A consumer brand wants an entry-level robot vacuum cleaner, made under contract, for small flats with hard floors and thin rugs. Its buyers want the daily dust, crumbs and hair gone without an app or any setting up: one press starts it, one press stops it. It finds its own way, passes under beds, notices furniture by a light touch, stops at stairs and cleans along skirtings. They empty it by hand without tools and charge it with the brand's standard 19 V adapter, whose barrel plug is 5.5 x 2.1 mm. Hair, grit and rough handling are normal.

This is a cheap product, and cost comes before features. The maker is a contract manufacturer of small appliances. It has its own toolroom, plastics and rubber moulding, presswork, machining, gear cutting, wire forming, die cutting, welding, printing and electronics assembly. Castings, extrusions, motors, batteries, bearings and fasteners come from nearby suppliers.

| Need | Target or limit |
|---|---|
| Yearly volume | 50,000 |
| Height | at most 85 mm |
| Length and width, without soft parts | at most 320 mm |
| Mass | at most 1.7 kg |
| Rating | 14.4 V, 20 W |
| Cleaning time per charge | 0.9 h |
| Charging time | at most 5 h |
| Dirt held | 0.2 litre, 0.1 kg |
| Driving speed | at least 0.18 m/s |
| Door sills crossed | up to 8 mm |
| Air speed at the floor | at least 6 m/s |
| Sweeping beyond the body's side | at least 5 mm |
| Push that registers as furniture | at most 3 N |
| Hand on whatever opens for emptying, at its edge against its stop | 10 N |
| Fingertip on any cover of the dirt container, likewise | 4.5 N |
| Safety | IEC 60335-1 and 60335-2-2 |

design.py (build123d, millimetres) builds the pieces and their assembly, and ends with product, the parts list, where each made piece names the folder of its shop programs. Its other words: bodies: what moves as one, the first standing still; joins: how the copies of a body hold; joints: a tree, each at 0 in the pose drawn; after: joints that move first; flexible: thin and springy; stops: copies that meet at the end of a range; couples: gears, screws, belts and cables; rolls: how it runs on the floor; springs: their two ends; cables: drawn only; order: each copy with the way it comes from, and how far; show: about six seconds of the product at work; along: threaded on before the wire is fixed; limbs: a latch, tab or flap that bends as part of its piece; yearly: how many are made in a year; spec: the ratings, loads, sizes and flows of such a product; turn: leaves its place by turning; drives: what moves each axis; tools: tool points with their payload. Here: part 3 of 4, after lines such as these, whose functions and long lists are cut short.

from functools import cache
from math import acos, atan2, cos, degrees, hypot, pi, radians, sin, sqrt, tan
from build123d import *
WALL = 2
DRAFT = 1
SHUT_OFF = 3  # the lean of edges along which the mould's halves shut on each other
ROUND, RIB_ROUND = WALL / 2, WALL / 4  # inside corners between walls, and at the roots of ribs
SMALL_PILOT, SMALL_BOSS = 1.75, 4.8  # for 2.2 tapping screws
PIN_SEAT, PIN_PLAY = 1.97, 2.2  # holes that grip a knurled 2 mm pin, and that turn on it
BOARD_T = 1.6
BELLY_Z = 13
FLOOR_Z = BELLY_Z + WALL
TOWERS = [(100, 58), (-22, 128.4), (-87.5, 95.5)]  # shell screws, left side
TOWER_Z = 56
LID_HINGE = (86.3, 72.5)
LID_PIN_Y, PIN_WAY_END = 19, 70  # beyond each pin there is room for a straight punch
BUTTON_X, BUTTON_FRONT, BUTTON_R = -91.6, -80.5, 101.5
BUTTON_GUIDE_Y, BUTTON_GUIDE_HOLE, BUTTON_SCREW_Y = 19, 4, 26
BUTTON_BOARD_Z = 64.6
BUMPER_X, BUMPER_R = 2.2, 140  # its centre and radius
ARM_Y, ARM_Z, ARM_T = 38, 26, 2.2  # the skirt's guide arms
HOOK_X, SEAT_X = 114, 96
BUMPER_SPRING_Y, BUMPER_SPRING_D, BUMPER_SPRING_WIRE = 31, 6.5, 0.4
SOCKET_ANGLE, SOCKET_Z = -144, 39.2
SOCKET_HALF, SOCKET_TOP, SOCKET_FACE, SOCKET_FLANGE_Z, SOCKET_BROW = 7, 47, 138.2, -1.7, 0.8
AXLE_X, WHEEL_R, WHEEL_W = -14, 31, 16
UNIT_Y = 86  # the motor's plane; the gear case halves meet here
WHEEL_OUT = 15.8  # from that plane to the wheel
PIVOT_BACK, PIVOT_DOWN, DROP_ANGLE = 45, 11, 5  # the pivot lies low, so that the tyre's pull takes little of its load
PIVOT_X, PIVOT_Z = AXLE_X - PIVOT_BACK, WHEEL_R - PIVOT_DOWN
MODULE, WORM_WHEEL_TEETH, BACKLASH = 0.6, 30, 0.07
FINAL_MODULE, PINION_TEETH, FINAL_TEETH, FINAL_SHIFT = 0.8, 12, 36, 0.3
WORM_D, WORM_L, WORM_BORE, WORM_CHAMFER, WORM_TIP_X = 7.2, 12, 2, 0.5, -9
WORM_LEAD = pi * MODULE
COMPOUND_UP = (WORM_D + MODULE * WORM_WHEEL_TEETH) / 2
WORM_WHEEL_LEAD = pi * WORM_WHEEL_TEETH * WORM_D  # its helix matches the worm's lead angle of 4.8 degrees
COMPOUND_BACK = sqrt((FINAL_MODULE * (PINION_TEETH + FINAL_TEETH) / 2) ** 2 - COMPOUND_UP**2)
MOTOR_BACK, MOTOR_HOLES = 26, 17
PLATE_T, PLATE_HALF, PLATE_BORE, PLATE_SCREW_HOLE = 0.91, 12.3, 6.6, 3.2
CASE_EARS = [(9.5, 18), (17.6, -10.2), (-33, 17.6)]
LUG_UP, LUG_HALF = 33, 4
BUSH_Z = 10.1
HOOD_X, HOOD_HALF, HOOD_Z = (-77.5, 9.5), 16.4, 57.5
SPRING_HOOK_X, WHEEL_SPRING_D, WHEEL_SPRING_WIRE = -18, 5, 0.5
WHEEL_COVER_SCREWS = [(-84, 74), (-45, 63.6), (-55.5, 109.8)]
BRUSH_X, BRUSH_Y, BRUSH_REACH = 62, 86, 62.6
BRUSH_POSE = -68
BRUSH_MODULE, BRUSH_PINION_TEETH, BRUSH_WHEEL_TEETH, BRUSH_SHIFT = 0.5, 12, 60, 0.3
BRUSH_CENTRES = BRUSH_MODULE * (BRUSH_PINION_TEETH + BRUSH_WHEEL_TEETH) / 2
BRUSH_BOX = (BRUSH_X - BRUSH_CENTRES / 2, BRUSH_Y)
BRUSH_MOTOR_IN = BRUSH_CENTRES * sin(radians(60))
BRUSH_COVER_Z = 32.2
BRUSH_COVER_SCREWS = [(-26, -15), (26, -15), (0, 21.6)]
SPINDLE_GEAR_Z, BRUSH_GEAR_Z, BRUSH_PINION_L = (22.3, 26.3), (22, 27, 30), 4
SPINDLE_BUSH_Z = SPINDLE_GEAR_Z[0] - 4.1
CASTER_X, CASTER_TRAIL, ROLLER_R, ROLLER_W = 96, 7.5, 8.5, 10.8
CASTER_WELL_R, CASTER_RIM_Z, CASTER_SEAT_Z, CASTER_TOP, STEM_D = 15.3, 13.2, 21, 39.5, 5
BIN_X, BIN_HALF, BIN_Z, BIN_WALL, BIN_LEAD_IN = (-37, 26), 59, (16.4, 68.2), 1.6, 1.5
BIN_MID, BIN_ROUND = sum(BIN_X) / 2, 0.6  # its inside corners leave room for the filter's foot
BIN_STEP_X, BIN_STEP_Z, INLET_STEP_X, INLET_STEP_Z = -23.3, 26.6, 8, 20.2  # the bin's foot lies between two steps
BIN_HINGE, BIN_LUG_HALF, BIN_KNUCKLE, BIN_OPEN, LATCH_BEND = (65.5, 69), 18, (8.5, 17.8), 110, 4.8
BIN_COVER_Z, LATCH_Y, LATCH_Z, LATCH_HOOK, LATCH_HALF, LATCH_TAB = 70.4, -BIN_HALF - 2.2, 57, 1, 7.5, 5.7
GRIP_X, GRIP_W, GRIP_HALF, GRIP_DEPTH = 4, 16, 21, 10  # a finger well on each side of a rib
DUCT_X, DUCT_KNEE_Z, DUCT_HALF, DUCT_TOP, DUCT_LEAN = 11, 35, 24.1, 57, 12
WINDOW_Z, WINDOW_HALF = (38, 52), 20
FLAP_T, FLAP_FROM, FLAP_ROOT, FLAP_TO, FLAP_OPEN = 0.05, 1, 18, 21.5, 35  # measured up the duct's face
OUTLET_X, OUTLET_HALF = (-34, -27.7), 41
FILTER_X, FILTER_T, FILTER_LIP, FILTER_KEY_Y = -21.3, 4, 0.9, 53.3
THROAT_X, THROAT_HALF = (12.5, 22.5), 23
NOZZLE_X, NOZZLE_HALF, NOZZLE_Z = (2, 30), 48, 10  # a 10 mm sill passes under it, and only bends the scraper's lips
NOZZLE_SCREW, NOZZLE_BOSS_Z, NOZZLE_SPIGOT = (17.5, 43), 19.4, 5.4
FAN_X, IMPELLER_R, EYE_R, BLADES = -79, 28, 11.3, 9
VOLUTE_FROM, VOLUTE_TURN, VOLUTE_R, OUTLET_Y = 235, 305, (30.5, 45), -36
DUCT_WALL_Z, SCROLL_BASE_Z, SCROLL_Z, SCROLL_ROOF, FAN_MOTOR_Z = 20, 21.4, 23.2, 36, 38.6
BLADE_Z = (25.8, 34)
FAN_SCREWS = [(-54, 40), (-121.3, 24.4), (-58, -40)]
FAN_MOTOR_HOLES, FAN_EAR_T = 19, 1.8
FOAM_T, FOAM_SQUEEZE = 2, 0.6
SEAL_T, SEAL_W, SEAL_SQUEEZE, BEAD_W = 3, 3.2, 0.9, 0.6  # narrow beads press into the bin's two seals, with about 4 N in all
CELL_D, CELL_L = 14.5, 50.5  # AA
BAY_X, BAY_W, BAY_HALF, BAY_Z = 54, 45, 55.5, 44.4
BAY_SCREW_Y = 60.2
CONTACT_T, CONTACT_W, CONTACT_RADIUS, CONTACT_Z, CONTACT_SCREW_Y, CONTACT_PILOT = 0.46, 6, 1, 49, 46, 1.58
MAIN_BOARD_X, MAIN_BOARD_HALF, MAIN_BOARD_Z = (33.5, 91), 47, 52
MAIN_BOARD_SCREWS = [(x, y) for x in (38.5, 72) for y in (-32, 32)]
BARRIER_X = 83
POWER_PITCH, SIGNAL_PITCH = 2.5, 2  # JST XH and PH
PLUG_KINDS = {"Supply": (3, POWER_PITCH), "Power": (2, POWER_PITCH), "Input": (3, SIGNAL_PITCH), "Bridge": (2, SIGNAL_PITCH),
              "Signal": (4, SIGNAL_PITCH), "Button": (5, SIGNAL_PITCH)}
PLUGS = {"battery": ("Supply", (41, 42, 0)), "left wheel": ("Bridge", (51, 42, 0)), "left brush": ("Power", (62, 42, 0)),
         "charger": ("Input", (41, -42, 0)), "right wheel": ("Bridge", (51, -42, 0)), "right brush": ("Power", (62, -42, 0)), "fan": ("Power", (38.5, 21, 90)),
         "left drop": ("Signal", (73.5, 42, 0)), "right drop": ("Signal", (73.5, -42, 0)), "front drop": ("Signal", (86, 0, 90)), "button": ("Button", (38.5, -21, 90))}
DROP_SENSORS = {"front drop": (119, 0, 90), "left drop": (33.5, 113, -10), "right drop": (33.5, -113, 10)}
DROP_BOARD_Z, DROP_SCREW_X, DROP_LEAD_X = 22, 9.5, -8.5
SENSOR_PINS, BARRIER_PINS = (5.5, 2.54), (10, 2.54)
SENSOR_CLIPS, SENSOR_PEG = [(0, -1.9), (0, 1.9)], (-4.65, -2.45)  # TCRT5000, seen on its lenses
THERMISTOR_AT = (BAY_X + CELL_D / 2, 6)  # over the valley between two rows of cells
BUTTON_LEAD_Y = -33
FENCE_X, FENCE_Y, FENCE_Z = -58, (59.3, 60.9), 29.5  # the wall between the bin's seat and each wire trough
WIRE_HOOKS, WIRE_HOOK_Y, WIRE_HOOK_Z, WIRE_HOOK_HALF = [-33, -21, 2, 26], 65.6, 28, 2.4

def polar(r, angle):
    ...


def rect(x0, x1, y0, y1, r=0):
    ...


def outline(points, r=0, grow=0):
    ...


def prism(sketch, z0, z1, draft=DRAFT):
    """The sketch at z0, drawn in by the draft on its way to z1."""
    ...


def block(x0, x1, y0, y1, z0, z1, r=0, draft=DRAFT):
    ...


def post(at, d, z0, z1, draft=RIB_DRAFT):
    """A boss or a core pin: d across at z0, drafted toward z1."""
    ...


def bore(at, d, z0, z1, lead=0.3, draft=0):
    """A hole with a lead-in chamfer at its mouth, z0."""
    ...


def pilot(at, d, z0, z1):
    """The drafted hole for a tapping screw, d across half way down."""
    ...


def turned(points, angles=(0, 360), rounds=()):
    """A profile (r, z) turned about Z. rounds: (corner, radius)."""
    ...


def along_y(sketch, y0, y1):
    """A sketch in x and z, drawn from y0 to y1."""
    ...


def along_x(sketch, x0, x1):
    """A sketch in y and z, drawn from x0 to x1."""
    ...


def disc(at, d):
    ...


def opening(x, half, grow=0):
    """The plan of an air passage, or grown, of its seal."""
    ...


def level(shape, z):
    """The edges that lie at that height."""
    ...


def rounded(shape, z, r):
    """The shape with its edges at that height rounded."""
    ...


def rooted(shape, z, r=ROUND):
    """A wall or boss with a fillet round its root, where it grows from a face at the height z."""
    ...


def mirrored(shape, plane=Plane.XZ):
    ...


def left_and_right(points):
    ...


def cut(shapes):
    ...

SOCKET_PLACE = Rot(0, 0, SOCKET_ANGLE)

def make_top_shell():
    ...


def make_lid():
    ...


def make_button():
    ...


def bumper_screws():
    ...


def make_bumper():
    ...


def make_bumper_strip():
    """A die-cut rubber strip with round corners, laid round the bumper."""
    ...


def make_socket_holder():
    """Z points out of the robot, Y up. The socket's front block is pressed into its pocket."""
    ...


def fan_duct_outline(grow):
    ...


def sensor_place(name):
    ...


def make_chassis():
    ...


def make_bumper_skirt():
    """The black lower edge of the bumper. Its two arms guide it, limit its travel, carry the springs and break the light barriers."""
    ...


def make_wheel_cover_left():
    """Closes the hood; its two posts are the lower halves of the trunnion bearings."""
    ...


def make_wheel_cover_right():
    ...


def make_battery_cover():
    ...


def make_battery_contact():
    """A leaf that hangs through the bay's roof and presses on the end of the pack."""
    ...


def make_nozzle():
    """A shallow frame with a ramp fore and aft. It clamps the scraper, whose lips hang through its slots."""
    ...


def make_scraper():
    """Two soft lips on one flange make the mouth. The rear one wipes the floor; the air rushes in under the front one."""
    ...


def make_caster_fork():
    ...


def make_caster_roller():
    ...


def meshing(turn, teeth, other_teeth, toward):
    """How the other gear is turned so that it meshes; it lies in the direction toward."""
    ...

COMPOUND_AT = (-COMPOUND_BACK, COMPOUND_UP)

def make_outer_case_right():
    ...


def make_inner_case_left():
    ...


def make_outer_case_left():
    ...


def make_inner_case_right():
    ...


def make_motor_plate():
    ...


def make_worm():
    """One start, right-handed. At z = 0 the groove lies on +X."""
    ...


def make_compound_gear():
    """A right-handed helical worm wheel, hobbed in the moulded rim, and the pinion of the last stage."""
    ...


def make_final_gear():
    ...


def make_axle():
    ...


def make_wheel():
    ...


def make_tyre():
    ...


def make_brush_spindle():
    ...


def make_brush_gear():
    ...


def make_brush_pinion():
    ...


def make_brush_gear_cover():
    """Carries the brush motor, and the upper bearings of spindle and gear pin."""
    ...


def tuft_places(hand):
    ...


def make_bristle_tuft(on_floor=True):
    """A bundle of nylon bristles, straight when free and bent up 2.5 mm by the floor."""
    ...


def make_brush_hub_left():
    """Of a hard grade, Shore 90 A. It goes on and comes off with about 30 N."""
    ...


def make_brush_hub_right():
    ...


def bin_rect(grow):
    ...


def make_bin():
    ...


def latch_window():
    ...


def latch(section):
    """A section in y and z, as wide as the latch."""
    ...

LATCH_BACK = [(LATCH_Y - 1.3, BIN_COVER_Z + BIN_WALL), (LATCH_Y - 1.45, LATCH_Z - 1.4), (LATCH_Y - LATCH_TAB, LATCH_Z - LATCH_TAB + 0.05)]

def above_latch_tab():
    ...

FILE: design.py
def make_bin_cover():
    z, w = BIN_COVER_Z, BIN_WALL
    hy, hz = BIN_HINGE
    tip, hook = LATCH_Z - 1.9, LATCH_Z - 0.05
    with BuildPart() as cover:
        add(prism(bin_rect(3.7), z + w, z - 3.2))
        cut(rounded(prism(bin_rect(2.3), z - 3.5, z), z, w / 2))
        # the sunken grip with its rib
        half, floor = GRIP_W + w / 2, z + w - GRIP_DEPTH
        well = block(GRIP_X - half - w, GRIP_X + half + w, -GRIP_HALF - w, GRIP_HALF + w, z + 0.5, floor - w, 6.6, 2)
        add(rooted(rounded(well, floor - w, 1.5 * w), z, w / 2))
        cut(rounded(block(GRIP_X - half, GRIP_X + half, -GRIP_HALF, GRIP_HALF, z + w + 0.1, floor, 5, 2), floor, w / 2))
        add(rooted(block(GRIP_X - 1, GRIP_X + 1, -GRIP_HALF - 0.1, GRIP_HALF + 0.1, floor - 0.3, z + w - 0.2, draft=0) & block(GRIP_X - 1, GRIP_X + 1, -30, 30, floor - 0.5, z + w), floor, RIB_ROUND))
        # two knuckles, whose heels meet the bin's stop ribs
        cut(block(BIN_MID - BIN_LUG_HALF - 3.3, BIN_MID + BIN_LUG_HALF + 3.3, BIN_HALF + 1.8, hy, z - 4, z + 3, draft=0))
        inner, outer = BIN_KNUCKLE
        strap = z + w + 0.7
        knuckle = disc(BIN_HINGE, 4.6) + rect(hy - 2.3, hy, hz, strap) + rect(hy, hy + 4.5, hz - 1, hz + 1)
        add(along_x(outline([(49, z), (hy - 1.3, z), (hy - 1.3, strap), (55, strap), (49, z + w)]), BIN_MID - outer, BIN_MID + outer))
        add([along_x(knuckle, BIN_MID + x0, BIN_MID + x1) for x0, x1 in ((-outer, -inner), (inner, outer))])
        cut([Plane.YZ * post(BIN_HINGE, PIN_PLAY + 0.16, BIN_MID + side * outer, BIN_MID + side * inner, 0.5) for side in (1, -1)])
        # latch, with a window above its hook and a flared tab for a fingertip
        cut([block(BIN_MID - LATCH_HALF - 2, BIN_MID + LATCH_HALF + 2, LATCH_Y - 3, LATCH_Y + 0.1, z - 4, z, draft=0), above_latch_tab()])
        tab_y, tab_z = LATCH_BACK[-1]
        add(latch([*LATCH_BACK, (tab_y + 0.9, tab_z - 0.9), (LATCH_Y - 0.15, tip), (LATCH_Y, z + w)]))
        add(along_x(outline([(LATCH_Y - 0.5, tip), (LATCH_Y - 0.15, tip), (LATCH_Y + LATCH_HOOK, hook - 0.4), (LATCH_Y + LATCH_HOOK, hook), (LATCH_Y - 0.5, hook)]), BIN_MID - 4, BIN_MID + 4))
        cut(latch_window())
    return cover.part


def make_cover_gasket():
    with BuildPart() as gasket:
        with BuildSketch():
            add(bin_rect(1))
            cut(bin_rect(-2.2))
            add(rect(FILTER_X, FILTER_X + FILTER_T, 1 - BIN_HALF, BIN_HALF - 1))  # seals the filter's top
        extrude(amount=FOAM_T)
    return gasket.part


def ring_gasket(x, half):
    with BuildPart() as gasket:
        with BuildSketch():
            add(opening(x, half, SEAL_W))
            cut(opening(x, half))
        extrude(amount=SEAL_T)
    return gasket.part


def make_inlet_gasket():
    return ring_gasket(THROAT_X, THROAT_HALF)


def make_outlet_gasket():
    return ring_gasket(OUTLET_X, OUTLET_HALF)


def make_duct_gasket():
    with BuildPart() as gasket:
        with BuildSketch():
            add(fan_duct_outline(1.7))
            cut(fan_duct_outline(-1.6))
        extrude(amount=FOAM_T)
    return gasket.part


def make_flap():
    """X runs up the duct's face. The flap is stuck on along its top edge, and the air lifts the rest."""
    with BuildPart() as flap:
        extrude(rect(FLAP_FROM, FLAP_TO, -WINDOW_HALF - 2, WINDOW_HALF + 2, 1.5), FLAP_T, dir=(0, 0, 1))
    return flap.part


def filter_outline(grow, r):
    """X across the bin, Y up from the ground under the robot. The sides and the foot follow the bin's inside, grow beyond it."""
    low, top = BIN_Z[0] + BIN_WALL - max(grow, 0), BIN_Z[1]
    half = lambda z: BIN_HALF - BIN_WALL + grow - (top - z) * tan(radians(DRAFT))
    return outline([(-half(low), low), (half(low), low), (half(top), top), (-half(top), top)], r)


def make_filter_frame():
    low, top = BIN_STEP_Z + 1, BIN_Z[1] - 2.2  # of its windows
    half = BIN_HALF - BIN_WALL - 1.2
    with BuildPart() as frame:
        add(prism(filter_outline(-0.2, 1), 0, FILTER_T - FOAM_T))
        add(block(-half, half, top, BIN_COVER_Z - FOAM_T + FOAM_SQUEEZE, 0, FILTER_LIP, draft=0))  # presses into the cover's gasket
        add([block(y - 0.6, y + 0.6, low + 2, top, 0, -1.6) for y in (-FILTER_KEY_Y, FILTER_KEY_Y)])  # keys: it goes in one way round only
        with BuildSketch():
            with Locations((0, (low + top) / 2)):
                with GridLocations(26.6, 0, 4, 1):
                    RectangleRounded(24.8, top - low, 2)
        extrude(amount=FILTER_T, mode=Mode.SUBTRACT)
    return frame.part


def make_filter_sheet():
    """A little wider than the bin, so that its edges seal."""
    with BuildPart() as sheet:
        extrude(filter_outline(0.3, 0.5), FOAM_T, dir=(0, 0, 1))
    return sheet.part


# Fan, with its pieces drawn about its axis

def volute(grow, beyond=0):
    """The spiral, which widens the way the impeller turns, and the outlet at its end."""
    at = lambda t: polar(VOLUTE_R[0] + (VOLUTE_R[1] - VOLUTE_R[0]) * t + grow, VOLUTE_FROM + VOLUTE_TURN * t)
    arcs = 6
    with BuildSketch() as s:
        with BuildLine():
            for k in range(arcs):
                ThreePointArc(at(k / arcs), at((k + 0.5) / arcs), at((k + 1) / arcs))
            Line(at(1), at(0))
        make_face()
        add(rect(-VOLUTE_R[1] - grow, -18 + grow, OUTLET_Y - beyond, 0))
    return s.sketch


def fan_ears():
    with BuildSketch() as s:
        for x, y in FAN_SCREWS:
            x -= FAN_X
            with Locations((0.85 * x, 0.85 * y)):
                SlotCenterToCenter(0.3 * hypot(x, y), 7.6, rotation=degrees(atan2(y, x)))
    return s.sketch


def up_to_outlet():
    """All that lies within the leaning end of the scroll's outlet."""
    return block(-70, 70, OUTLET_Y, 70, SCROLL_Z, FAN_MOTOR_Z, draft=SHUT_OFF)


def scroll_room():
    return rounded(prism(volute(0, 4), SCROLL_Z, SCROLL_ROOF), SCROLL_ROOF, ROUND)


def make_scroll():
    with BuildPart() as scroll:
        add(prism(volute(1.8, 1), SCROLL_Z, SCROLL_ROOF + 1.8) & up_to_outlet())
        fillet(level(scroll, SCROLL_ROOF + 1.8).sort_by(Axis.Y)[1:], ROUND + 1.8)
        add(prism(fan_ears(), SCROLL_Z, SCROLL_Z + FAN_EAR_T, 0))
        add(post((0, 0), 30, SCROLL_ROOF, FAN_MOTOR_Z, 0))
        cut(scroll_room())
        for at in left_and_right([(BUTTON_X - FAN_X, BUTTON_SCREW_Y)]):  # hollow posts for the button's board
            add(post(at, 6, SCROLL_ROOF, BUTTON_BOARD_Z))
            cut([post(at, 3.2, SCROLL_ROOF - 1, BUTTON_BOARD_Z - 8), pilot(at, SMALL_PILOT, BUTTON_BOARD_Z, BUTTON_BOARD_Z - 6.5)])
        cut(bore((0, 0), 8.1, FAN_MOTOR_Z, SCROLL_ROOF - 1))
        for side in (1, -1):  # for ISO 10642 M3
            cut(Pos(side * FAN_MOTOR_HOLES / 2, 0, SCROLL_ROOF) * turned([(0, 0), (3.36, 0), (1.7, 1.66), (1.7, 3), (0, 3)]))
        cut([post((x - FAN_X, y), 3.2, SCROLL_Z - 1, SCROLL_Z + 3, 0) for x, y in FAN_SCREWS])
    return scroll.part


def make_scroll_base():
    """The scroll's floor with the impeller's eye. Its tongue covers the duct and holds the grille under the bin."""
    with BuildPart() as base:
        with BuildSketch(Plane.XY.offset(SCROLL_BASE_Z)):
            add([volute(1.8), fan_ears(), Pos(-FAN_X, 0) * fan_duct_outline(1.8)])
        extrude(amount=SCROLL_Z - SCROLL_BASE_Z)
        add(prism(volute(-0.2), SCROLL_Z, SCROLL_Z + 0.8, 0))  # centres the scroll
        cut(bore((0, 0), 2 * EYE_R, SCROLL_BASE_Z, SCROLL_Z + 2, 1))
        with BuildSketch(Plane.XY.offset(SCROLL_BASE_Z)):
            with Locations((sum(OUTLET_X) / 2 - FAN_X, 0)):
                with GridLocations(0, 10.4, 1, 8):
                    RectangleRounded(OUTLET_X[1] - OUTLET_X[0], 9, 1.5)
        extrude(amount=3, mode=Mode.SUBTRACT)
        cut([post((x - FAN_X, y), 3.2, SCROLL_BASE_Z - 1, SCROLL_Z + 1, 0) for x, y in FAN_SCREWS])
    return base.part


def make_impeller():
    """Back plate, hub and backward-curved blades. It turns anticlockwise, seen from above."""
    low, high = BLADE_Z
    blade = [(EYE_R + 1.3, 0), (20, -30), (IMPELLER_R - 0.2, -52)]
    with BuildSketch() as section:
        with BuildLine():
            rear = ThreePointArc(*[polar(r, a) for r, a in blade])
            face = ThreePointArc(*[polar(r, a + degrees(2 / r)) for r, a in blade])
            Line(rear @ 0, face @ 0)
            Line(rear @ 1, face @ 1)
        make_face()
    with BuildPart() as impeller:
        add(turned([(0, high + 1.2), (IMPELLER_R + 2, high + 1.2), (IMPELLER_R + 2, high), (5.5, high), (3, high - 1.5), (2.6, low), (0, low)]))
        with PolarLocations(0, BLADES):
            add(prism(section.sketch, high, low))
        fillet(level(impeller, high).filter_by(lambda edge: not edge.is_closed), 0.6)
        add(post((0, 0), 2 * IMPELLER_R, low, high + 2, 0), mode=Mode.INTERSECT)
        cut(bore((0, 0), 2.265, high + 1.2, low - 1))
    return impeller.part


def make_shroud():
    low = BLADE_Z[0]
    with BuildPart() as shroud:
        add(turned([(EYE_R, low - 1.1), (IMPELLER_R, low - 1.1), (IMPELLER_R, low), (EYE_R + 1.2, low), (EYE_R + 1.2, low + 0.8), (EYE_R, low + 0.8)]))
    return shroud.part


# Boards

def pin_row(place, count, pitch):
    x, y, angle = place
    return [(x + dx, y + dy) for dx, dy in (polar((k - (count - 1) / 2) * pitch, angle) for k in range(count))]


def plug_pins(name):
    kind, place = PLUGS[name]
    return pin_row(place, *PLUG_KINDS[kind])


def plugs_of(*kinds):
    return [name for name, (kind, _) in PLUGS.items() if kind in kinds]


def pin_grid(at, dx, dy):
    return [(at[0] + i * dx / 2, at[1] + j * dy / 2) for i in (-1, 1) for j in (-1, 1)]


def board(plan, holes):
    with BuildPart() as blank:
        with BuildSketch():
            add(plan)
            for d, points in holes:
                with Locations(*points):
                    Circle(d / 2, mode=Mode.SUBTRACT)
        extrude(amount=BOARD_T)
    return blank.part


def make_main_board():
    return board(rect(*MAIN_BOARD_X, -MAIN_BOARD_HALF, MAIN_BOARD_HALF, 2),
                 [(2.7, MAIN_BOARD_SCREWS), (0.8, pin_row((*THERMISTOR_AT, 90), 2, SIGNAL_PITCH)), (0.95, [p for name in plugs_of("Supply") for p in plug_pins(name)]),
                  (1, [p for name in plugs_of("Power") for p in plug_pins(name)]), (0.75, [p for name in plugs_of("Input", "Bridge", "Signal", "Button") for p in plug_pins(name)]),
                  (0.8, [p for side in (1, -1) for p in pin_grid((BARRIER_X, side * ARM_Y), *BARRIER_PINS[::-1])])])


def make_button_board():
    return board(rect(-9, 9, BUTTON_LEAD_Y - 3, BUTTON_SCREW_Y + 4, 2),
                 [(2.7, left_and_right([(0, BUTTON_SCREW_Y)])), (BUTTON_GUIDE_HOLE, left_and_right([(0, BUTTON_GUIDE_Y)])), (0.8, pin_row((0, BUTTON_LEAD_Y, 0), 4, SIGNAL_PITCH))])


def make_drop_sensor_board():
    return board(rect(-10.5, DROP_SCREW_X + 3.5, -5, 5, 1),
                 [(2.7, [(DROP_SCREW_X, 0)]), (1, [*pin_grid((0, 0), *SENSOR_PINS), (-SENSOR_PEG[0], SENSOR_PEG[1])]), (2.5, SENSOR_CLIPS),
                  (0.8, pin_row((DROP_LEAD_X, 0, 90), 4, SIGNAL_PITCH))])


# Springs

BUMPER_SPRING_L = HOOK_X - 2 - SEAT_X
WHEEL_SPRING_ENDS = (PIVOT_X + 0.7, SPRING_HOOK_X + WHEEL_SPRING_WIRE)  # one eye in the gear case's lug, one over the chassis' hook


def coil(outer, wire, length):
    with BuildPart() as spring:
        with BuildSketch():
            Circle(outer / 2)
            Circle(outer / 2 - wire, mode=Mode.SUBTRACT)
        extrude(amount=length)
    return spring.part


def make_bumper_spring():
    """The pair holds the bumper out with 1.3 N, and gives way to 2.3 N. Drawn as a tube"""
    return coil(BUMPER_SPRING_D, BUMPER_SPRING_WIRE, BUMPER_SPRING_L)


def make_wheel_spring():
    """Presses the tyre down with 4.2 N of the 5.6 N that it carries, and with 3.1 N at full pull."""
    return coil(WHEEL_SPRING_D, WHEEL_SPRING_WIRE, WHEEL_SPRING_ENDS[1] - WHEEL_SPRING_ENDS[0])


# Bought parts

def pan_screw(d, length, head_d, head_h, tapping=True):
    point = [(0.1 * d, -length), (d / 2, 0.8 * d - length)] if tapping else [(0.38 * d, -length), (d / 2, 0.12 * d - length)]
    with BuildPart() as screw:
        add(turned([(0, -length), *point, (d / 2, 0), (head_d / 2, 0), (head_d / 2, 0.55 * head_h), (0.42 * head_d, 0.85 * head_h), (0.3 * head_d, head_h), (0, head_h)]))
        cut(cross_recess(d, head_h))
    return screw.part


def countersunk_screw(d, length, head_d, tapping=True):
    point = [(0.1 * d, -length), (d / 2, 0.8 * d - length)] if tapping else [(0.4 * d, -length), (d / 2, 0.1 * d - length)]
    with BuildPart() as screw:
        add(turned([(0, -length), *point, (d / 2, (d - head_d) / 2), (head_d / 2, 0), (0, 0)]))
        cut(cross_recess(d, 0) if tapping else prism(hexagon(2), 0, -1.2, 0))
    return screw.part


def hexagon(across):
    with BuildSketch() as s:
        RegularPolygon(across / 2, 6, major_radius=False)
    return s.sketch


def cross_recess(d, top):
    return [Rot(0, 0, turn) * block(-0.45 * d, 0.45 * d, -0.1 * d, 0.1 * d, top, top - 0.35 * d, draft=0) for turn in (0, 90)]


def dowel(d, length):
    return turned([(0, 0), (0.4 * d, 0), (d / 2, 0.1 * d), (d / 2, length - 0.1 * d), (0.4 * d, length), (0, length)])


def knurl(d, z0, z1):
    """Twelve ridges raised on a pin or shaft, which bite into the piece pressed onto it."""
    return prism(outline([polar(d / 2 + (0.04 if k % 2 else -0.04), 15 * k) for k in range(24)]), z0, z1, 0)


def knurled_pin(d, length):
    with BuildPart() as pin:
        add([dowel(d, length), knurl(d, 0.3, 2.1)])
    return pin.part


def ring(inner, outer, high, edge=0):
    with BuildPart() as part:
        add(coil(outer, (outer - inner) / 2, high))
        if edge:
            chamfer(part.edges().filter_by(GeomType.CIRCLE), edge)
    return part.part


def can_motor(d, length, boss_d, boss_h, shaft_d, holes, thread, tabs):
    """The front face lies on z = 0 and the can at -z; screws lie along X, terminals along Y."""
    with BuildPart() as motor:
        add(turned([(0, 0), (d / 2, 0), (d / 2, 2.5 - length), (d / 2 - 0.5, 2.5 - length), (d / 2 - 0.5, -length), (3, -length), (3, -length - 1.2), (0, -length - 1.2)],
                   rounds=[((d / 2, 0), 0.9)]))
        add(post((0, 0), boss_d, 0, boss_h, 0))
        add([block(-1, 1, y - 0.2, y + 0.2, -length, -length - tabs, draft=0) for y in (-0.33 * d, 0.33 * d)])
        cut(post((0, 0), shaft_d + 0.04, boss_h, -4, 0))
        cut([post((x, 0), thread, 0, -4, 0) for x in (-holes / 2, holes / 2)])
    return motor.part


def motor_shaft(d, length):
    with BuildPart() as shaft:
        add(turned([(0, -3.9), (d / 2, -3.9), (d / 2, length - 0.2), (d / 2 - 0.2, length), (0, length)]))
        add(knurl(d, length - 3.5, length - 1))
    return shaft.part


WHEEL_MOTOR = dict(d=24.4, length=30.8, boss_d=6.45, boss_h=1.7, shaft_d=2, holes=MOTOR_HOLES, thread=3, tabs=3)
BRUSH_MOTOR = dict(d=24.4, length=12.3, boss_d=6, boss_h=1.2, shaft_d=2, holes=MOTOR_HOLES, thread=2, tabs=2.5)
FAN_MOTOR = dict(d=33, length=23, boss_d=8, boss_h=2, shaft_d=2.3, holes=FAN_MOTOR_HOLES, thread=3, tabs=2.5)


def make_battery():
    """Twelve AA cells in a sleeve, three wide, two high and two long, with two contact spots on one end."""
    with BuildPart() as pack:
        with BuildSketch(Plane.XZ):
            with GridLocations(CELL_D, CELL_D, 3, 2):
                Circle(CELL_D / 2)
            Rectangle(2 * CELL_D, 2 * CELL_D - 5)
            Rectangle(3 * CELL_D - 5, CELL_D)
        extrude(amount=CELL_L - 0.2, both=True)
        add([along_y(disc((x, -CELL_D / 2), 8), 0, CELL_L) for x in (-CELL_D, CELL_D)])
    return pack.part


def make_socket():
    """The plug enters at z = 0, along -z; the three solder tags point to -Y."""
    with BuildPart() as socket:
        add(block(-4.5, 4.5, -6.5, 4.5, 0, -3.5, draft=0))
        add(block(-4.5, 4.5, -6.5, 0, 0, -14.5, draft=0))
        add(post((0, 0), 8.1, 0, -14.5, 0))
        cut(post((0, 0), 6.4, 0, -9.5, 0))
        add(post((0, 0), 2, -10, -1, 0))
        add([block(-1.2, 1.2, -10, -6, z - 0.2, z + 0.2, draft=0) for z in (-13.7, -7.7)] + [block(4, 4.4, -10, -6, -11.9, -9.5, draft=0)])
    return socket.part


def plug_sizes(ways, pitch):
    """Half length, half width and height of a JST header."""
    return ((ways - 1) * pitch / 2 + 2.45, 2.85, 7) if pitch == POWER_PITCH else ((ways - 1) * pitch / 2 + 1.95, 2.25, 6)


def header(ways, pitch):
    x, y, high = plug_sizes(ways, pitch)
    with BuildPart() as part:
        add(block(-x, x, -y, y, 0, high, draft=0))
        cut(block(0.8 - x, x - 0.8, 0.7 - y, y - 0.7, 2, high, draft=0))
        cut(block(-0.8, 0.8, -y, 0, 3, high, draft=0))  # keyway
        add([post(at, 0.6, 0, -3.3, 0) for at in pin_row((0, 0, 0), ways, pitch)])
    return part.part


def plug(ways, pitch):
    x, y, high = plug_sizes(ways, pitch)
    with BuildPart() as part:
        add(block(0.785 - x, x - 0.785, 0.685 - y, y - 0.685, 2, high + 1.5, draft=0))  # grips the header's walls
        add(block(0.3 - x, x - 0.3, 0.685 - y, y - 0.685, high + 1.5, high + 2.4, draft=0))
        add(block(-0.7, 0.7, -y, 0, 3.2, high, draft=0))
    return part.part


def make_light_barrier():
    """Slotted, 5 mm gap. Z points away from the board, the beam runs along X."""
    with BuildPart() as barrier:
        add(block(-6.5, 6.5, -3.2, 3.2, 0, 10.4, draft=0))
        cut(block(-2.5, 2.5, -4, 4, 2.4, 11, draft=0))
        add([post(at, 0.5, 0, -2.8, 0) for at in pin_grid((0, 0), *BARRIER_PINS)])
    return barrier.part


def make_drop_sensor():
    """An infrared lamp and a phototransistor side by side. Z points away from the board."""
    with BuildPart() as sensor:
        add(prism(outline([(-5.1, -2.9), (3.45, -2.9), (5.1, -1.25), (5.1, 1.25), (3.45, 2.9), (-5.1, 2.9)]), 0, 5.2, 0))
        add([post(at, 2, 0, -2.5, 0) for at in SENSOR_CLIPS] + [post(SENSOR_PEG, 0.8, 0, -1, 0)])  # its mounting clips and peg
        add(block(-0.4, 0.4, -2.9, 2.9, 5, 7, draft=0))
        with GridLocations(4.4, 0, 2, 1):
            add(turned([(0, 5), (1.5, 5), (1.5, 6.8), (0, 6.8)], rounds=[((1.5, 6.8), 1.3)]))
        add([post(at, 0.5, 0, -3.5, 0) for at in pin_grid((0, 0), *SENSOR_PINS)])
    return sensor.part


def make_thermistor():
    """An epoxy bead on springy leads, which reaches through the bay's roof and lies on the pack. Z points away from the board."""
    tip = MAIN_BOARD_Z - (BATTERY_Z + CELL_D - 2.5)
    with BuildPart() as thermistor:
        add(turned([(0, tip - 4.5), (1.6, tip - 4.5), (1.6, tip), (0, tip)], rounds=[((1.6, tip), 1.3), ((1.6, tip - 4.5), 0.3)]))
        add([post(at, 0.45, -2.8, tip - 4, 0) for at in pin_row((0, 0, 90), 2, SIGNAL_PITCH)])
    return thermistor.part


TACT_SWITCH_W, TACT_SWITCH_H, TACT_SWITCH_BODY_H, TACT_SWITCH_PLUNGER_D = 6, 7, 3.5, 3.5
TACT_SWITCH_SPAN, TACT_SWITCH_ROWS, TACT_SWITCH_LEG = 9, 4.5, 0.7  # its four surface-mount terminals


def make_tact_switch_body():
    side, tip, top = TACT_SWITCH_W / 2, TACT_SWITCH_SPAN / 2, TACT_SWITCH_BODY_H
    leg = outline([(side - 0.3, 1), (side - 0.3, 1.3), (side + 0.7, 1.3), (side + 0.7, 0.3), (tip, 0.3), (tip, 0), (side + 0.4, 0), (side + 0.4, 1)])
    with BuildPart() as body:
        add(block(-side, side, -side, side, 0, top - 0.4, draft=0))
        add(block(0.15 - side, side - 0.15, 0.15 - side, side - 0.15, top - 0.4, top, draft=0))  # the steel cover
        add([post(at, 0.8, top, top + 0.2, 0) for at in pin_grid((0, 0), 4.6, 4.6)])  # the pegs that rivet it on
        cut(post((0, 0), TACT_SWITCH_PLUNGER_D + 0.2, top + 1, top - 1.3, 0))
        for y in (-TACT_SWITCH_ROWS / 2, TACT_SWITCH_ROWS / 2):
            terminal = along_y(leg, y - TACT_SWITCH_LEG / 2, y + TACT_SWITCH_LEG / 2)
            add([terminal, mirrored(terminal, Plane.YZ)])
    return body.part


def make_tact_switch_button():
    with BuildPart() as plunger:
        add(post((0, 0), TACT_SWITCH_PLUNGER_D, TACT_SWITCH_BODY_H - 0.8, TACT_SWITCH_H, 0))
        chamfer(plunger.faces().sort_by(Axis.Z)[-1].edges(), 0.15)
    return plunger.part


# Where the pieces stand. Of each pair, copy 1 is on the left.

SIDES = {"left": 1, "right": -1}
UPWARD = Rot(180, 0, 0)  # a screw driven from below


def unit(side):
    return Pos(AXLE_X, side * UNIT_Y, WHEEL_R) * Rot(90, 0, 0)


def outward(side, at=(0, 0), turn=0):
    """In a drive unit, with Z toward its wheel."""
    return unit(side) * Pos(*at) * Rot(0, 0, turn) * Rot(180 * (side > 0), 0, 0)


def wheel_motor(side):
    return unit(side) * Pos(-MOTOR_BACK, 0) * Rot(0, 90, 0)


COMPOUND_TURN = meshing(0, FINAL_TEETH, PINION_TEETH, degrees(atan2(COMPOUND_UP, -COMPOUND_BACK)))
WORM_TOOTH_X = -COMPOUND_BACK + radians(COMPOUND_TURN - 270) * MODULE * WORM_WHEEL_TEETH / 2
WORM_TURN = 90 - 360 * (WORM_TOOTH_X - WORM_TIP_X + WORM_L) / WORM_LEAD


def brush_axes(side):
    """The spindle, the gear and the motor of one brush, each turned into mesh."""
    spindle = -side * BRUSH_POSE
    gear = meshing(spindle, BRUSH_WHEEL_TEETH, BRUSH_PINION_TEETH, 180)
    pinion = meshing(gear, BRUSH_WHEEL_TEETH, BRUSH_PINION_TEETH, -side * 60)
    return (Location((BRUSH_X, side * BRUSH_Y), spindle), Location((BRUSH_X - BRUSH_CENTRES, side * BRUSH_Y), gear),
            Location((BRUSH_BOX[0], side * (BRUSH_Y - BRUSH_MOTOR_IN)), pinion))


def brush_cover(side):
    return Location((BRUSH_BOX[0], side * BRUSH_Y), 90 - 90 * side)


def brush_motor(side):
    return brush_cover(side) * Pos(0, -BRUSH_MOTOR_IN, BRUSH_COVER_Z + WALL) * UPWARD

def on_main_board(kind, part):
    """A header or plug of that kind in each of its places."""
    shape = part(*PLUG_KINDS[kind])
    return [Location((x, y, MAIN_BOARD_Z + BOARD_T), angle) * shape for x, y, angle in (PLUGS[name][1] for name in plugs_of(kind))]


FAN = Pos(FAN_X, 0)
FAN_MOTOR_PLACE = Pos(FAN_X, 0, FAN_MOTOR_Z) * UPWARD
SOCKET_FRAME = SOCKET_PLACE * Plane.YZ.offset(SOCKET_FACE).location * Pos(0, SOCKET_Z)
FLAP_PLACE = Pos(DUCT_X, 0, DUCT_KNEE_Z) * Rot(0, DUCT_LEAN - 90, 0)
FILTER_PLACE = Plane.YZ.offset(FILTER_X).location
SWITCH_PLACE = Pos(BUTTON_X, 0, BUTTON_BOARD_Z + BOARD_T)
BATTERY_Z = FLOOR_Z + CELL_D
ALONG_X, ALONG_Y = Rot(0, 90, 0), Rot(-90, 0, 0)

if __name__ == "__main__":
    sides = SIDES.values()
    screw = pan_screw(2.9, 9.5, 5.5, 2.4)
    flat_screw = countersunk_screw(2.9, 9.5, 5.5)
    long_screw, short_screw, tiny_screw = pan_screw(2.2, 9.5, 4.2, 1.8), pan_screw(2.2, 6.5, 4.2, 1.8), pan_screw(2, 4.5, 3.8, 1.66)
    plate_screw, brush_motor_screw = pan_screw(3, 4, 5.6, 2.4, False), pan_screw(2, 4, 4, 1.6, False)
    fan_motor_screw = countersunk_screw(3, 6, 6.7, False)
    wheel_can, brush_can = can_motor(**WHEEL_MOTOR), can_motor(**BRUSH_MOTOR)
    wheel_shaft, brush_shaft = motor_shaft(2, 16.5), motor_shaft(2, 8)
    plate, worm, compound, final, axle = make_motor_plate(), make_worm(), make_compound_gear(), make_final_gear(), make_axle()
    wheel, tyre, bush, gear_pin, brush_pin, hinge_pin = make_wheel(), make_tyre(), ring(4, 8, 4, 0.2), dowel(3, 24), dowel(3, 16), knurled_pin(2, 16)
    spindle, brush_gear, pinion, gear_cover, tuft = make_brush_spindle(), make_brush_gear(), make_brush_pinion(), make_brush_gear_cover(), make_bristle_tuft()
    spindle_bush, wheel_spring, bumper_spring, contact = ring(6, 10, 4, 0.3), make_wheel_spring(), make_bumper_spring(), make_battery_contact()
    drop_board, drop_sensor, barrier = make_drop_sensor_board(), make_drop_sensor(), make_light_barrier()
    assembly = Compound(children=[
        Location() * make_chassis(),  # Chassis-1
        Location() * make_top_shell(),  # Top shell-1
        *[Pos(*at, TOWER_Z - WALL) * UPWARD * screw for at in left_and_right(TOWERS)],  # Shell screw
        Location() * make_lid(),  # Lid-1
        *[Pos(LID_HINGE[0], s * LID_PIN_Y, LID_HINGE[1]) * Rot(-90 * s, 0, 0) * hinge_pin for s in sides],  # Lid pin
        Location() * make_button(),  # Button-1
        Pos(BUTTON_X, 0, BUTTON_BOARD_Z) * make_button_board(),  # Button board-1
        SWITCH_PLACE * make_tact_switch_body(),  # Switch-1
        SWITCH_PLACE * make_tact_switch_button(),  # Switch plunger-1
        *[Pos(BUTTON_X, s * BUTTON_SCREW_Y, BUTTON_BOARD_Z + BOARD_T) * short_screw for s in sides],  # Button board screw
        Location() * make_bumper(),  # Bumper-1
        Pos(BUMPER_X, 0) * make_bumper_strip(),  # Bumper strip-1
        Location() * make_bumper_skirt(),  # Bumper skirt-1
        *[Pos(*at, ARM_Z) * UPWARD * long_screw for at in bumper_screws()],  # Bumper screw
        *[Pos(SEAT_X, s * BUMPER_SPRING_Y, ARM_Z) * ALONG_X * bumper_spring for s in sides],  # Bumper spring
        SOCKET_FRAME * make_socket_holder(),  # Socket holder-1
        SOCKET_FRAME * Pos(0, 0, -1.5) * make_socket(),  # Charging socket-1
        unit(1) * make_inner_case_left(),  # Inner case left-1
        unit(1) * make_outer_case_left(),  # Outer case left-1
        unit(-1) * make_inner_case_right(),  # Inner case right-1
        unit(-1) * make_outer_case_right(),  # Outer case right-1
        *[outward(s, at) * Pos(0, 0, 2.5) * long_screw for s in sides for at in CASE_EARS],  # Case screw
        *[wheel_motor(s) * wheel_can for s in sides],  # Wheel motor
        *[wheel_motor(s) * wheel_shaft for s in sides],  # Wheel motor shaft
        *[wheel_motor(s) * plate for s in sides],  # Motor plate
        *[wheel_motor(s) * Pos(x * MOTOR_HOLES / 2, 0, PLATE_T) * plate_screw for s in sides for x in (1, -1)],  # Wheel motor screw
        *[wheel_motor(s) * Pos(0, 0, MOTOR_BACK + WORM_TIP_X - WORM_L) * Rot(0, 0, WORM_TURN) * worm for s in sides],  # Worm
        *[outward(s, COMPOUND_AT, COMPOUND_TURN) * compound for s in sides],  # Compound gear
        *[outward(s, COMPOUND_AT) * Pos(0, 0, -12) * gear_pin for s in sides],  # Gear pin
        *[outward(s) * final for s in sides],  # Final gear
        *[outward(s) * axle for s in sides],  # Axle
        *[outward(s) * Pos(0, 0, z) * bush for s in sides for z in (-BUSH_Z - 4, BUSH_Z)],  # Axle bush
        *[outward(s) * Pos(0, 0, WHEEL_OUT) * wheel for s in sides],  # Wheel
        *[outward(s) * Pos(0, 0, WHEEL_OUT) * tyre for s in sides],  # Tyre
        *[Pos(WHEEL_SPRING_ENDS[0], s * UNIT_Y, WHEEL_R + LUG_UP) * ALONG_X * Rot(0, 0, 90) * wheel_spring for s in sides],  # Wheel spring
        Location() * make_wheel_cover_left(),  # Wheel cover left-1
        Location() * make_wheel_cover_right(),  # Wheel cover right-1
        *[Pos(*at, BELLY_Z) * UPWARD * flat_screw for at in left_and_right(WHEEL_COVER_SCREWS)],  # Wheel cover screw
        *[brush_axes(s)[0] * spindle for s in sides],  # Brush spindle
        *[brush_axes(s)[0] * Pos(0, 0, SPINDLE_BUSH_Z) * spindle_bush for s in sides],  # Spindle bush
        *[brush_axes(s)[1] * brush_gear for s in sides],  # Brush gear
        *[brush_axes(s)[1] * Pos(0, 0, BRUSH_GEAR_Z[0] - 4.5) * brush_pin for s in sides],  # Brush gear pin
        *[brush_axes(s)[2] * Pos(0, 0, BRUSH_GEAR_Z[1]) * pinion for s in sides],  # Brush pinion
        *[brush_cover(s) * gear_cover for s in sides],  # Brush gear cover
        *[brush_cover(s) * Pos(*at, BRUSH_COVER_Z + WALL) * long_screw for s in sides for at in BRUSH_COVER_SCREWS],  # Brush cover screw
        *[brush_motor(s) * brush_can for s in sides],  # Brush motor
        *[brush_motor(s) * brush_shaft for s in sides],  # Brush motor shaft
        *[brush_motor(s) * Pos(x * MOTOR_HOLES / 2, 0, WALL) * brush_motor_screw for s in sides for x in (1, -1)],  # Brush motor screw
        brush_axes(1)[0] * make_brush_hub_left(),  # Brush hub left-1
        brush_axes(-1)[0] * make_brush_hub_right(),  # Brush hub right-1
        *[brush_axes(s)[0] * place * tuft for s in sides for place in tuft_places(s)],  # Bristle tuft
        Pos(CASTER_X, 0) * make_caster_fork(),  # Caster fork-1
        Pos(CASTER_X - CASTER_TRAIL, 0, ROLLER_R) * ALONG_Y * make_caster_roller(),  # Caster roller-1
        Pos(CASTER_X - CASTER_TRAIL, -8, ROLLER_R) * ALONG_Y * hinge_pin,  # Caster pin-1
        Pos(CASTER_X, 0, CASTER_TOP) * ring(2.7, 8, 0.8),  # Caster washer-1
        Pos(CASTER_X, 0, CASTER_TOP + 0.8) * short_screw,  # Caster screw-1
        Location() * make_nozzle(),  # Nozzle-1
        Location() * make_scraper(),  # Scraper-1
        *[Pos(*at, NOZZLE_Z) * UPWARD * flat_screw for at in left_and_right([NOZZLE_SCREW])],  # Nozzle screw
        Pos(0, 0, FLOOR_Z) * make_inlet_gasket(),  # Inlet gasket-1
        Location() * make_bin(),  # Bin-1
        FLAP_PLACE * make_flap(),  # Flap-1
        FILTER_PLACE * make_filter_frame(),  # Filter frame-1
        FILTER_PLACE * Pos(0, 0, FILTER_T - FOAM_T) * make_filter_sheet(),  # Filter sheet-1
        Location() * make_bin_cover(),  # Bin cover-1
        Pos(0, 0, BIN_COVER_Z - FOAM_T) * make_cover_gasket(),  # Cover gasket-1
        *[Pos(BIN_MID + s * (BIN_LUG_HALF + 3), *BIN_HINGE) * Rot(0, -90 * s, 0) * hinge_pin for s in sides],  # Bin pin
        Pos(0, 0, SCROLL_Z) * make_outlet_gasket(),  # Outlet gasket-1
        Pos(0, 0, SCROLL_BASE_Z - FOAM_T) * make_duct_gasket(),  # Duct gasket-1
        FAN * make_scroll_base(),  # Scroll base-1
        FAN * make_scroll(),  # Scroll-1
        FAN * make_impeller(),  # Impeller-1
        FAN * make_shroud(),  # Shroud-1
        FAN_MOTOR_PLACE * can_motor(**FAN_MOTOR),  # Fan motor-1
        FAN_MOTOR_PLACE * motor_shaft(2.3, 10.5),  # Fan motor shaft-1
        *[Pos(FAN_X + x * FAN_MOTOR_HOLES / 2, 0, SCROLL_ROOF) * UPWARD * fan_motor_screw for x in (1, -1)],  # Fan motor screw
        *[Pos(*at, SCROLL_Z + FAN_EAR_T) * screw for at in FAN_SCREWS],  # Fan screw
        Pos(BAY_X, 0, BATTERY_Z) * make_battery(),  # Battery-1
        Location() * make_battery_cover(),  # Battery cover-1
        *[Pos(BAY_X, s * BAY_SCREW_Y, BELLY_Z) * UPWARD * flat_screw for s in sides],  # Battery cover screw
        *[Pos(BAY_X + x * CELL_D, 0) * contact for x in (-1, 1)],  # Battery contact
        *[Pos(BAY_X + x * CELL_D, CONTACT_SCREW_Y, CONTACT_Z + CONTACT_T) * tiny_screw for x in (-1, 1)],  # Contact screw
        Pos(0, 0, MAIN_BOARD_Z) * make_main_board(),  # Main board-1
        *[Pos(*at, MAIN_BOARD_Z + BOARD_T) * short_screw for at in MAIN_BOARD_SCREWS],  # Main board screw
        *[Pos(BARRIER_X, s * ARM_Y, MAIN_BOARD_Z) * Rot(180, 0, 90) * barrier for s in sides],  # Light barrier
        Pos(*THERMISTOR_AT, MAIN_BOARD_Z) * UPWARD * make_thermistor(),  # Thermistor-1
        *on_main_board("Supply", header),  # Supply header
        *on_main_board("Supply", plug),  # Supply plug
        *on_main_board("Power", header),  # Power header
        *on_main_board("Power", plug),  # Power plug
        *on_main_board("Input", header),  # Input header
        *on_main_board("Input", plug),  # Input plug
        *on_main_board("Bridge", header),  # Bridge header
        *on_main_board("Bridge", plug),  # Bridge plug
        *on_main_board("Signal", header),  # Signal header
        *on_main_board("Signal", plug),  # Signal plug
        *on_main_board("Button", header),  # Button header
        *on_main_board("Button", plug),  # Button plug
        *[sensor_place(name) * Pos(0, 0, DROP_BOARD_Z) * drop_board for name in DROP_SENSORS],  # Drop sensor board
        *[sensor_place(name) * Pos(0, 0, DROP_BOARD_Z) * Rot(0, 180, 0) * drop_sensor for name in DROP_SENSORS],  # Drop sensor
        *[sensor_place(name) * Pos(DROP_SCREW_X, 0, DROP_BOARD_Z + BOARD_T) * short_screw for name in DROP_SENSORS],  # Drop sensor screw
    ])


# The product

UP, DOWN, FORE, AFT = [0, 0, 1], [0, 0, -1], [1, 0, 0], [-1, 0, 0]


def copies(name, *numbers):
    return [f"{name}-{n}" for n in numbers]


def made(name, material, finish, **more):
    return {name: {"folder": name.lower().replace(" ", "_"), "material": material, "finish": finish, **more}}


def motor_pieces(name, sold_as, sizes, grams, shaft_grams):
    threads = [{"male": False, "d": sizes["thread"], "pitch": 0.5 if sizes["thread"] == 3 else 0.4, "from": [x, 0, 0], "to": [x, 0, -4]}
               for x in (-sizes["holes"] / 2, sizes["holes"] / 2)]
    return {name: {"bought": sold_as, "material": "steel", "finish": "zinc steel", "grams": grams, "threads": threads},
            f"{name} shaft": {"bought": sold_as, "material": "steel", "finish": "steel", "grams": shaft_grams}}


FLAT_SCREW = {"bought": "countersunk tapping screw ISO 7050 2.9 x 9.5", "material": "steel", "finish": "zinc steel", "grams": 0.45,
              "threads": [{"male": True, "d": 2.9, "pitch": -1.1, "from": [0, 0, -1.3], "to": [0, 0, -9.5]}]}


def hinge(name, on, at, axis, moves=None, **more):
    return {"name": name, "type": "hinge", "on": on, "moves": moves or name, "at": list(at), "axis": list(axis), **more}


def slide(name, on, at, axis, travel, **more):
    return {"name": name, "type": "slide", "on": on, "moves": name, "at": list(at), "axis": list(axis), "range": [0, travel], **more}


def put(names, way=None, travel=30):
    return {"put": [names] if isinstance(names, str) else names, **({"from": list(way), "travel": travel} if way else {})}


def group(name, steps, way, travel):
    return [{"group": name, "steps": steps}, put("@" + name, way, travel)]


def one_side(side, n):
    """Bodies, joints, gearing and steps of assembly of the left or the right wheel and brush."""
    s = SIDES[side]
    out, back = [0, s, 0], [0, -s, 0]
    inner, outer, hub = f"Inner case {side}-1", f"Outer case {side}-1", f"Brush hub {side}-1"
    bushes, motor_screws = copies("Axle bush", 2 * n - 1, 2 * n), copies("Wheel motor screw", 2 * n - 1, 2 * n)
    three = (3 * n - 2, 3 * n - 1, 3 * n)
    tufts, case_screws = copies("Bristle tuft", *three), copies("Case screw", *three)
    c = lambda name: f"{name}-{n}"
    spindle, gear, motor = (place.position for place in brush_axes(s))
    lug = [WHEEL_SPRING_ENDS[0], s * UNIT_Y, WHEEL_R + LUG_UP]
    return {
        "bodies": {f"{side} arm": [inner, outer, *case_screws, c("Wheel motor"), c("Motor plate"), *motor_screws, c("Gear pin"), *bushes],
                   f"{side} wheel": [c("Wheel"), c("Tyre"), c("Axle"), c("Final gear")], f"{side} compound gear": [c("Compound gear")],
                   f"{side} worm": [c("Worm"), c("Wheel motor shaft")], f"{side} brush": [c("Brush spindle"), hub, *tufts],
                   f"{side} brush gear": [c("Brush gear")], f"{side} brush rotor": [c("Brush pinion"), c("Brush motor shaft")]},
        "joins": [[bushes[0], inner, "press"], [bushes[1], outer, "press"], [c("Gear pin"), inner, "press"], [c("Worm"), c("Wheel motor shaft"), "press"],
                  [c("Final gear"), c("Axle"), "press"], [c("Wheel"), c("Axle"), "press"], [c("Tyre"), c("Wheel"), "overmould"],
                  [c("Brush gear pin"), "Chassis-1", "press"], [c("Spindle bush"), "Chassis-1", "press"],
                  [c("Brush pinion"), c("Brush motor shaft"), "press"], [hub, c("Brush spindle"), "snap"],
                  *[[hub, tuft, "overmould"] for tuft in tufts]],
        "joints": [hinge(f"{side} arm", "frame", (PIVOT_X, s * UNIT_Y, PIVOT_Z), (0, 1, 0), range=[0, DROP_ANGLE], lifted=True),
                   hinge(f"{side} wheel", f"{side} arm", (AXLE_X, s * UNIT_Y, WHEEL_R), (0, 1, 0)),
                   hinge(f"{side} compound gear", f"{side} arm", (AXLE_X - COMPOUND_BACK, s * UNIT_Y, WHEEL_R + COMPOUND_UP), (0, 1, 0)),
                   hinge(f"{side} worm", f"{side} arm", (AXLE_X - MOTOR_BACK, s * UNIT_Y, WHEEL_R), FORE),
                   hinge(f"{side} brush", "frame", (spindle.X, spindle.Y, FLOOR_Z), (0, 0, -s)),
                   hinge(f"{side} brush gear", "frame", (gear.X, gear.Y, 23), (0, 0, -s)),
                   hinge(f"{side} brush rotor", "frame", (motor.X, motor.Y, BRUSH_COVER_Z + WALL), (0, 0, -s))],
        "stops": [{"joint": f"{side} arm", "at": at, "between": [inner, "Chassis-1"]} for at in (0, DROP_ANGLE)],
        "couples": [{"follows": f"{side} compound gear", "drive": f"{side} wheel", "ratio": -FINAL_TEETH / PINION_TEETH, "between": [c("Compound gear"), c("Final gear")]},
                    {"follows": f"{side} worm", "drive": f"{side} compound gear", "ratio": WORM_WHEEL_TEETH, "between": [c("Worm"), c("Compound gear")]},
                    {"follows": f"{side} brush gear", "drive": f"{side} brush", "ratio": -BRUSH_WHEEL_TEETH / BRUSH_PINION_TEETH, "between": [c("Brush gear"), c("Brush spindle")]},
                    {"follows": f"{side} brush rotor", "drive": f"{side} brush gear", "ratio": -BRUSH_WHEEL_TEETH / BRUSH_PINION_TEETH, "between": [c("Brush pinion"), c("Brush gear")]}],
        # wheel: 2.5 mN m at 6000 rpm through 90:1 at 45% greased, limited to 0.5 A; brush: 0.6 mN m at 4000 rpm through 25:1 at 80%
        "drives": [{"joint": f"{side} wheel", "by": [c("Wheel motor"), c("Wheel motor shaft")], "rated": 0.1, "peak": 0.3, "speed": 400},
                   {"joint": f"{side} brush", "by": [c("Brush motor"), c("Brush motor shaft")], "rated": 0.012, "peak": 0.06, "speed": 960}],
        "springs": [{"copy": c("Wheel spring"), "from": [f"{side} arm", lug], "to": ["frame", [WHEEL_SPRING_ENDS[1], *lug[1:]]]},
                    {"copy": c("Bumper spring"), "from": ["frame", [SEAT_X, s * BUMPER_SPRING_Y, ARM_Z]], "to": ["bumper", [HOOK_X - 2, s * BUMPER_SPRING_Y, ARM_Z]]}],
        "order": [
            *group(f"{side} drive", [
                put(inner), put(bushes[0], out), put(c("Gear pin"), out),
                *group(f"{side} wheel motor", [put([c("Wheel motor"), c("Wheel motor shaft")]), put(c("Motor plate"), FORE), put(motor_screws, FORE), put(c("Worm"), FORE)], out, 35),
                # worm and gears are packed with lithium grease for plastics, which isn't drawn
                {**put(c("Compound gear"), out), "lead": round(WORM_WHEEL_LEAD, 1), "at": [AXLE_X - COMPOUND_BACK, s * UNIT_Y, WHEEL_R + COMPOUND_UP]},
                *group(f"{side} axle", [put(c("Final gear")), put(c("Axle"), out, 40)], out, 40),
                *group(f"{side} outer case", [put(outer), put(bushes[1], back)], out, 40),
                put(case_screws, out),
                *group(f"{side} tyred wheel", [put(c("Wheel")), put(c("Tyre"), out)], out, 25)], DOWN, 70),  # moulded on
            put(f"Wheel cover {side}-1", DOWN), put(copies("Wheel cover screw", n, n + 2, n + 4), DOWN), put(c("Wheel spring"), UP),
            put([c("Brush gear pin"), c("Spindle bush")], UP, 60), put(c("Brush spindle"), UP, 60), put(c("Brush gear"), UP, 60),
            *group(f"{side} brush drive", [put([c("Brush motor"), c("Brush motor shaft")]), put(c("Brush gear cover"), DOWN),
                                           put(copies("Brush motor screw", 2 * n - 1, 2 * n), DOWN), put(c("Brush pinion"), DOWN)], UP, 50),
            put(copies("Brush cover screw", *three), UP, 50)],
        "last": group(f"{side} side brush", [put(tufts), put(hub, UP)], DOWN, 20)}  # the hub is moulded round its tufts


LEFT, RIGHT = one_side("left", 1), one_side("right", 2)


def both(key):
    return LEFT[key] + RIGHT[key]


def cable(d, colour, corners, first="frame"):
    """A lead through the corners, each rounded to a little over three diameters; it starts on the body first."""
    corners = [Vector(c) for c in corners]
    ways = [(b - a).normalized() for a, b in zip(corners, corners[1:])]
    through = [[first, corners[0], ways[0]]]
    for corner, before, after in zip(corners[1:], ways, ways[1:]):
        reach = 3.1 * d * tan(radians(before.get_angle(after)) / 2)
        through += [["frame", corner - before * reach, before], ["frame", corner + after * reach, after]]
    through.append(["frame", corners[-1], ways[-1]])
    return {"d": d, "finish": f"{colour} plastic", "through": [[body, [round(v, 2) for v in at], [round(v, 3) for v in way]] for body, at, way in through]}


def pair(name, routes, first="frame"):
    """A red and a black wire that end in the first two ways of a plug: 0.35 mm2 in an XH plug, 0.22 mm2 in a PH plug."""
    ways, pitch = PLUG_KINDS[PLUGS[name][0]]
    top = MAIN_BOARD_Z + BOARD_T + plug_sizes(ways, pitch)[2] + 2.4
    return [cable(1.2 if pitch == POWER_PITCH else 1.05, colour, [*route, (x, y, route[-1][2]), (x, y, top)], first)
            for colour, route, (x, y) in zip(("red", "black"), routes, plug_pins(name))]


def lead(name, routes):
    """Four cores of 0.1 mm2, soldered to a small board, that end in the first four ways of a signal or button plug."""
    top = MAIN_BOARD_Z + BOARD_T + plug_sizes(4, SIGNAL_PITCH)[2] + 2.4
    return [cable(0.9, colour, [*route, (x, y, route[-1][2]), (x, y, top)])
            for colour, route, (x, y) in zip(("red", "yellow", "white", "black"), routes, plug_pins(name))]


WIRE_Z, LEAD_Z = 67.3, 68.6  # leads cross above the plugs


def trough(side, lane, lift, rise_x, top):
    """A way from the rear, along the floor of a wire trough under its hooks, and up ahead of the bin's well."""
    y, high, low = side * (FENCE_Y[1] + lane), 25.7 + lift, FLOOR_Z + 0.7 + lift
    return [(FENCE_X - 7, y, high + 2), (WIRE_HOOKS[0] - 7, y, high), (WIRE_HOOKS[0] + 1, y, low), (rise_x, y, low), (rise_x, y, top)]


def harness():
    cables = []
    for side, s in SIDES.items():
        x, y, roof = AXLE_X - MOTOR_BACK - WHEEL_MOTOR["length"] - 2, s * UNIT_Y, HOOD_Z + WALL + 3
        tab = 0.33 * WHEEL_MOTOR["d"]
        over = lambda lane, z: [(-62, s * lane, z), (38, s * lane, z), (51 + lane - 79, s * 58, WIRE_Z)]
        cables += pair(f"{side} wheel", [[(x, y, WHEEL_R + tab), (x, y, 43), (x + 2, y + 3 * s, 49), (x, y, 55), (x, y, roof + 1.5), *over(78.4, roof + 1.5)],
                                         [(x, y, WHEEL_R - tab), (x - 1, y - 5 * s, 30), (x - 1, y - 6 * s, 46), (x, y - 2.5 * s, 55), (x, y - 2.5 * s, roof), *over(79.9, roof)]], f"{side} arm")
        # Red goes to the left motor's inner tab and to the right motor's outer one, so that the brushes turn against each other.
        tabs = [(BRUSH_BOX[0], s * (BRUSH_Y - BRUSH_MOTOR_IN) + k * 0.33 * BRUSH_MOTOR["d"]) for k in (-1, 1)]
        top = BRUSH_COVER_Z + WALL + BRUSH_MOTOR["length"] + BRUSH_MOTOR["tabs"]
        cables += pair(f"{side} brush", [[(*at, top), (*at, top + 6), (60.7 + 2.6 * k, s * 53, WIRE_Z)] for k, at in enumerate(tabs)])
    for name in DROP_SENSORS:
        holes = [(sensor_place(name) * Pos(*at)).position for at in pin_row((DROP_LEAD_X, 0, 90), 4, SIGNAL_PITCH)]
        pins = plug_pins(name)
        cables += lead(name, [[(h.X, h.Y, DROP_BOARD_Z + BOARD_T), (h.X, h.Y, 50), (0.3 * h.X + 0.7 * x + 6, 0.3 * h.Y + 0.7 * y, LEAD_Z - k * (name == "right drop"))]
                              for k, (h, (x, y)) in enumerate(zip(holes, pins))])
    holes = pin_row((BUTTON_X, BUTTON_LEAD_Y, 0), 4, SIGNAL_PITCH)
    cables += lead("button", [[(x, y, BUTTON_BOARD_Z), (x, y, 46), *trough(-1, 4.1 - k, 0, 34 + k, LEAD_Z - 2 + k), (35.5, -36, LEAD_Z - 2 + k)]
                              for k, (x, y) in enumerate(holes)])
    rear, front, y, z = BAY_X - CELL_D, BAY_X + CELL_D, CONTACT_SCREW_Y + 5.5, CONTACT_Z + CONTACT_T
    cables += pair("battery", [[(rear, y, z), (rear, y, WIRE_Z)], [(front, y, z), (front, y, 56), (rear + 3, y, 56), (rear + 3, y, WIRE_Z)]])
    tab, top = 0.33 * FAN_MOTOR["d"], FAN_MOTOR_Z + FAN_MOTOR["length"] + 1.8
    cables += pair("fan", [[(FAN_X + 1, -tab, top), (FAN_X + 9, -tab, top), (FAN_X + 9, 24, top), *trough(1, 1.5, 0, 35, WIRE_Z + 2.6)],
                           [(FAN_X, tab, top), (FAN_X, 26, top), *trough(1, 3, 0, 36.5, WIRE_Z + 1.3)]])
    tag = lambda across, z: tuple((SOCKET_FRAME * Pos(across, -9, z - 1.5)).position)
    cables += pair("charger", [[tag(0, -13.9), tag(0, -22), (-78, -62, 30), *trough(-1, 3.6, 1.2, 38.2, WIRE_Z)],
                               [tag(1.2, -7.7), tag(7, -7.7), tag(7, -22), (-78, -60, 30), *trough(-1, 2.1, 1.2, 39, WIRE_Z)]])
    return cables


HEADERS, LEAD_PLUGS = ([f"{kind} {part}-{n}" for kind in PLUG_KINDS for n, _ in enumerate(plugs_of(kind), 1)] for part in ("header", "plug"))
SOCKET_OUT = [*polar(1, SOCKET_ANGLE), 0]
BIN_LIFT = 60

product = {
    "name": "Robot vacuum cleaner",
    "yearly": 50000,
    "pieces": {
        **{k: v for name in ("Top shell", "Lid", "Bumper") for k, v in made(name, "ABS", "#eef1f8 plastic").items()},
        **{k: v for name in ("Chassis", "Bumper skirt", "Socket holder", "Inner case left", "Outer case left", "Inner case right", "Outer case right", "Wheel",
                             "Wheel cover left", "Wheel cover right", "Nozzle", "Scroll base", "Scroll", "Battery cover")
           for k, v in made(name, "ABS", "black plastic").items()},
        **made("Button", "PC", "#cdd8de plastic"),
        **made("Bumper strip", "rubber NBR", "black rubber"),
        **made("Motor plate", "galvanised steel DX51D", "zinc steel"),
        **made("Worm", "brass C360", "brass"),
        **made("Compound gear", "PA6", "#e8e0c8 plastic"),
        **made("Final gear", "acetal (POM)", "white plastic"),
        **made("Axle", "cold-heading steel C10C", "steel"),
        **made("Tyre", "TPE", "dark grey rubber"),
        **made("Wheel spring", "spring steel", "steel"),
        **made("Bumper spring", "spring steel", "steel"),
        **made("Brush spindle", "acetal (POM)", "white plastic"),
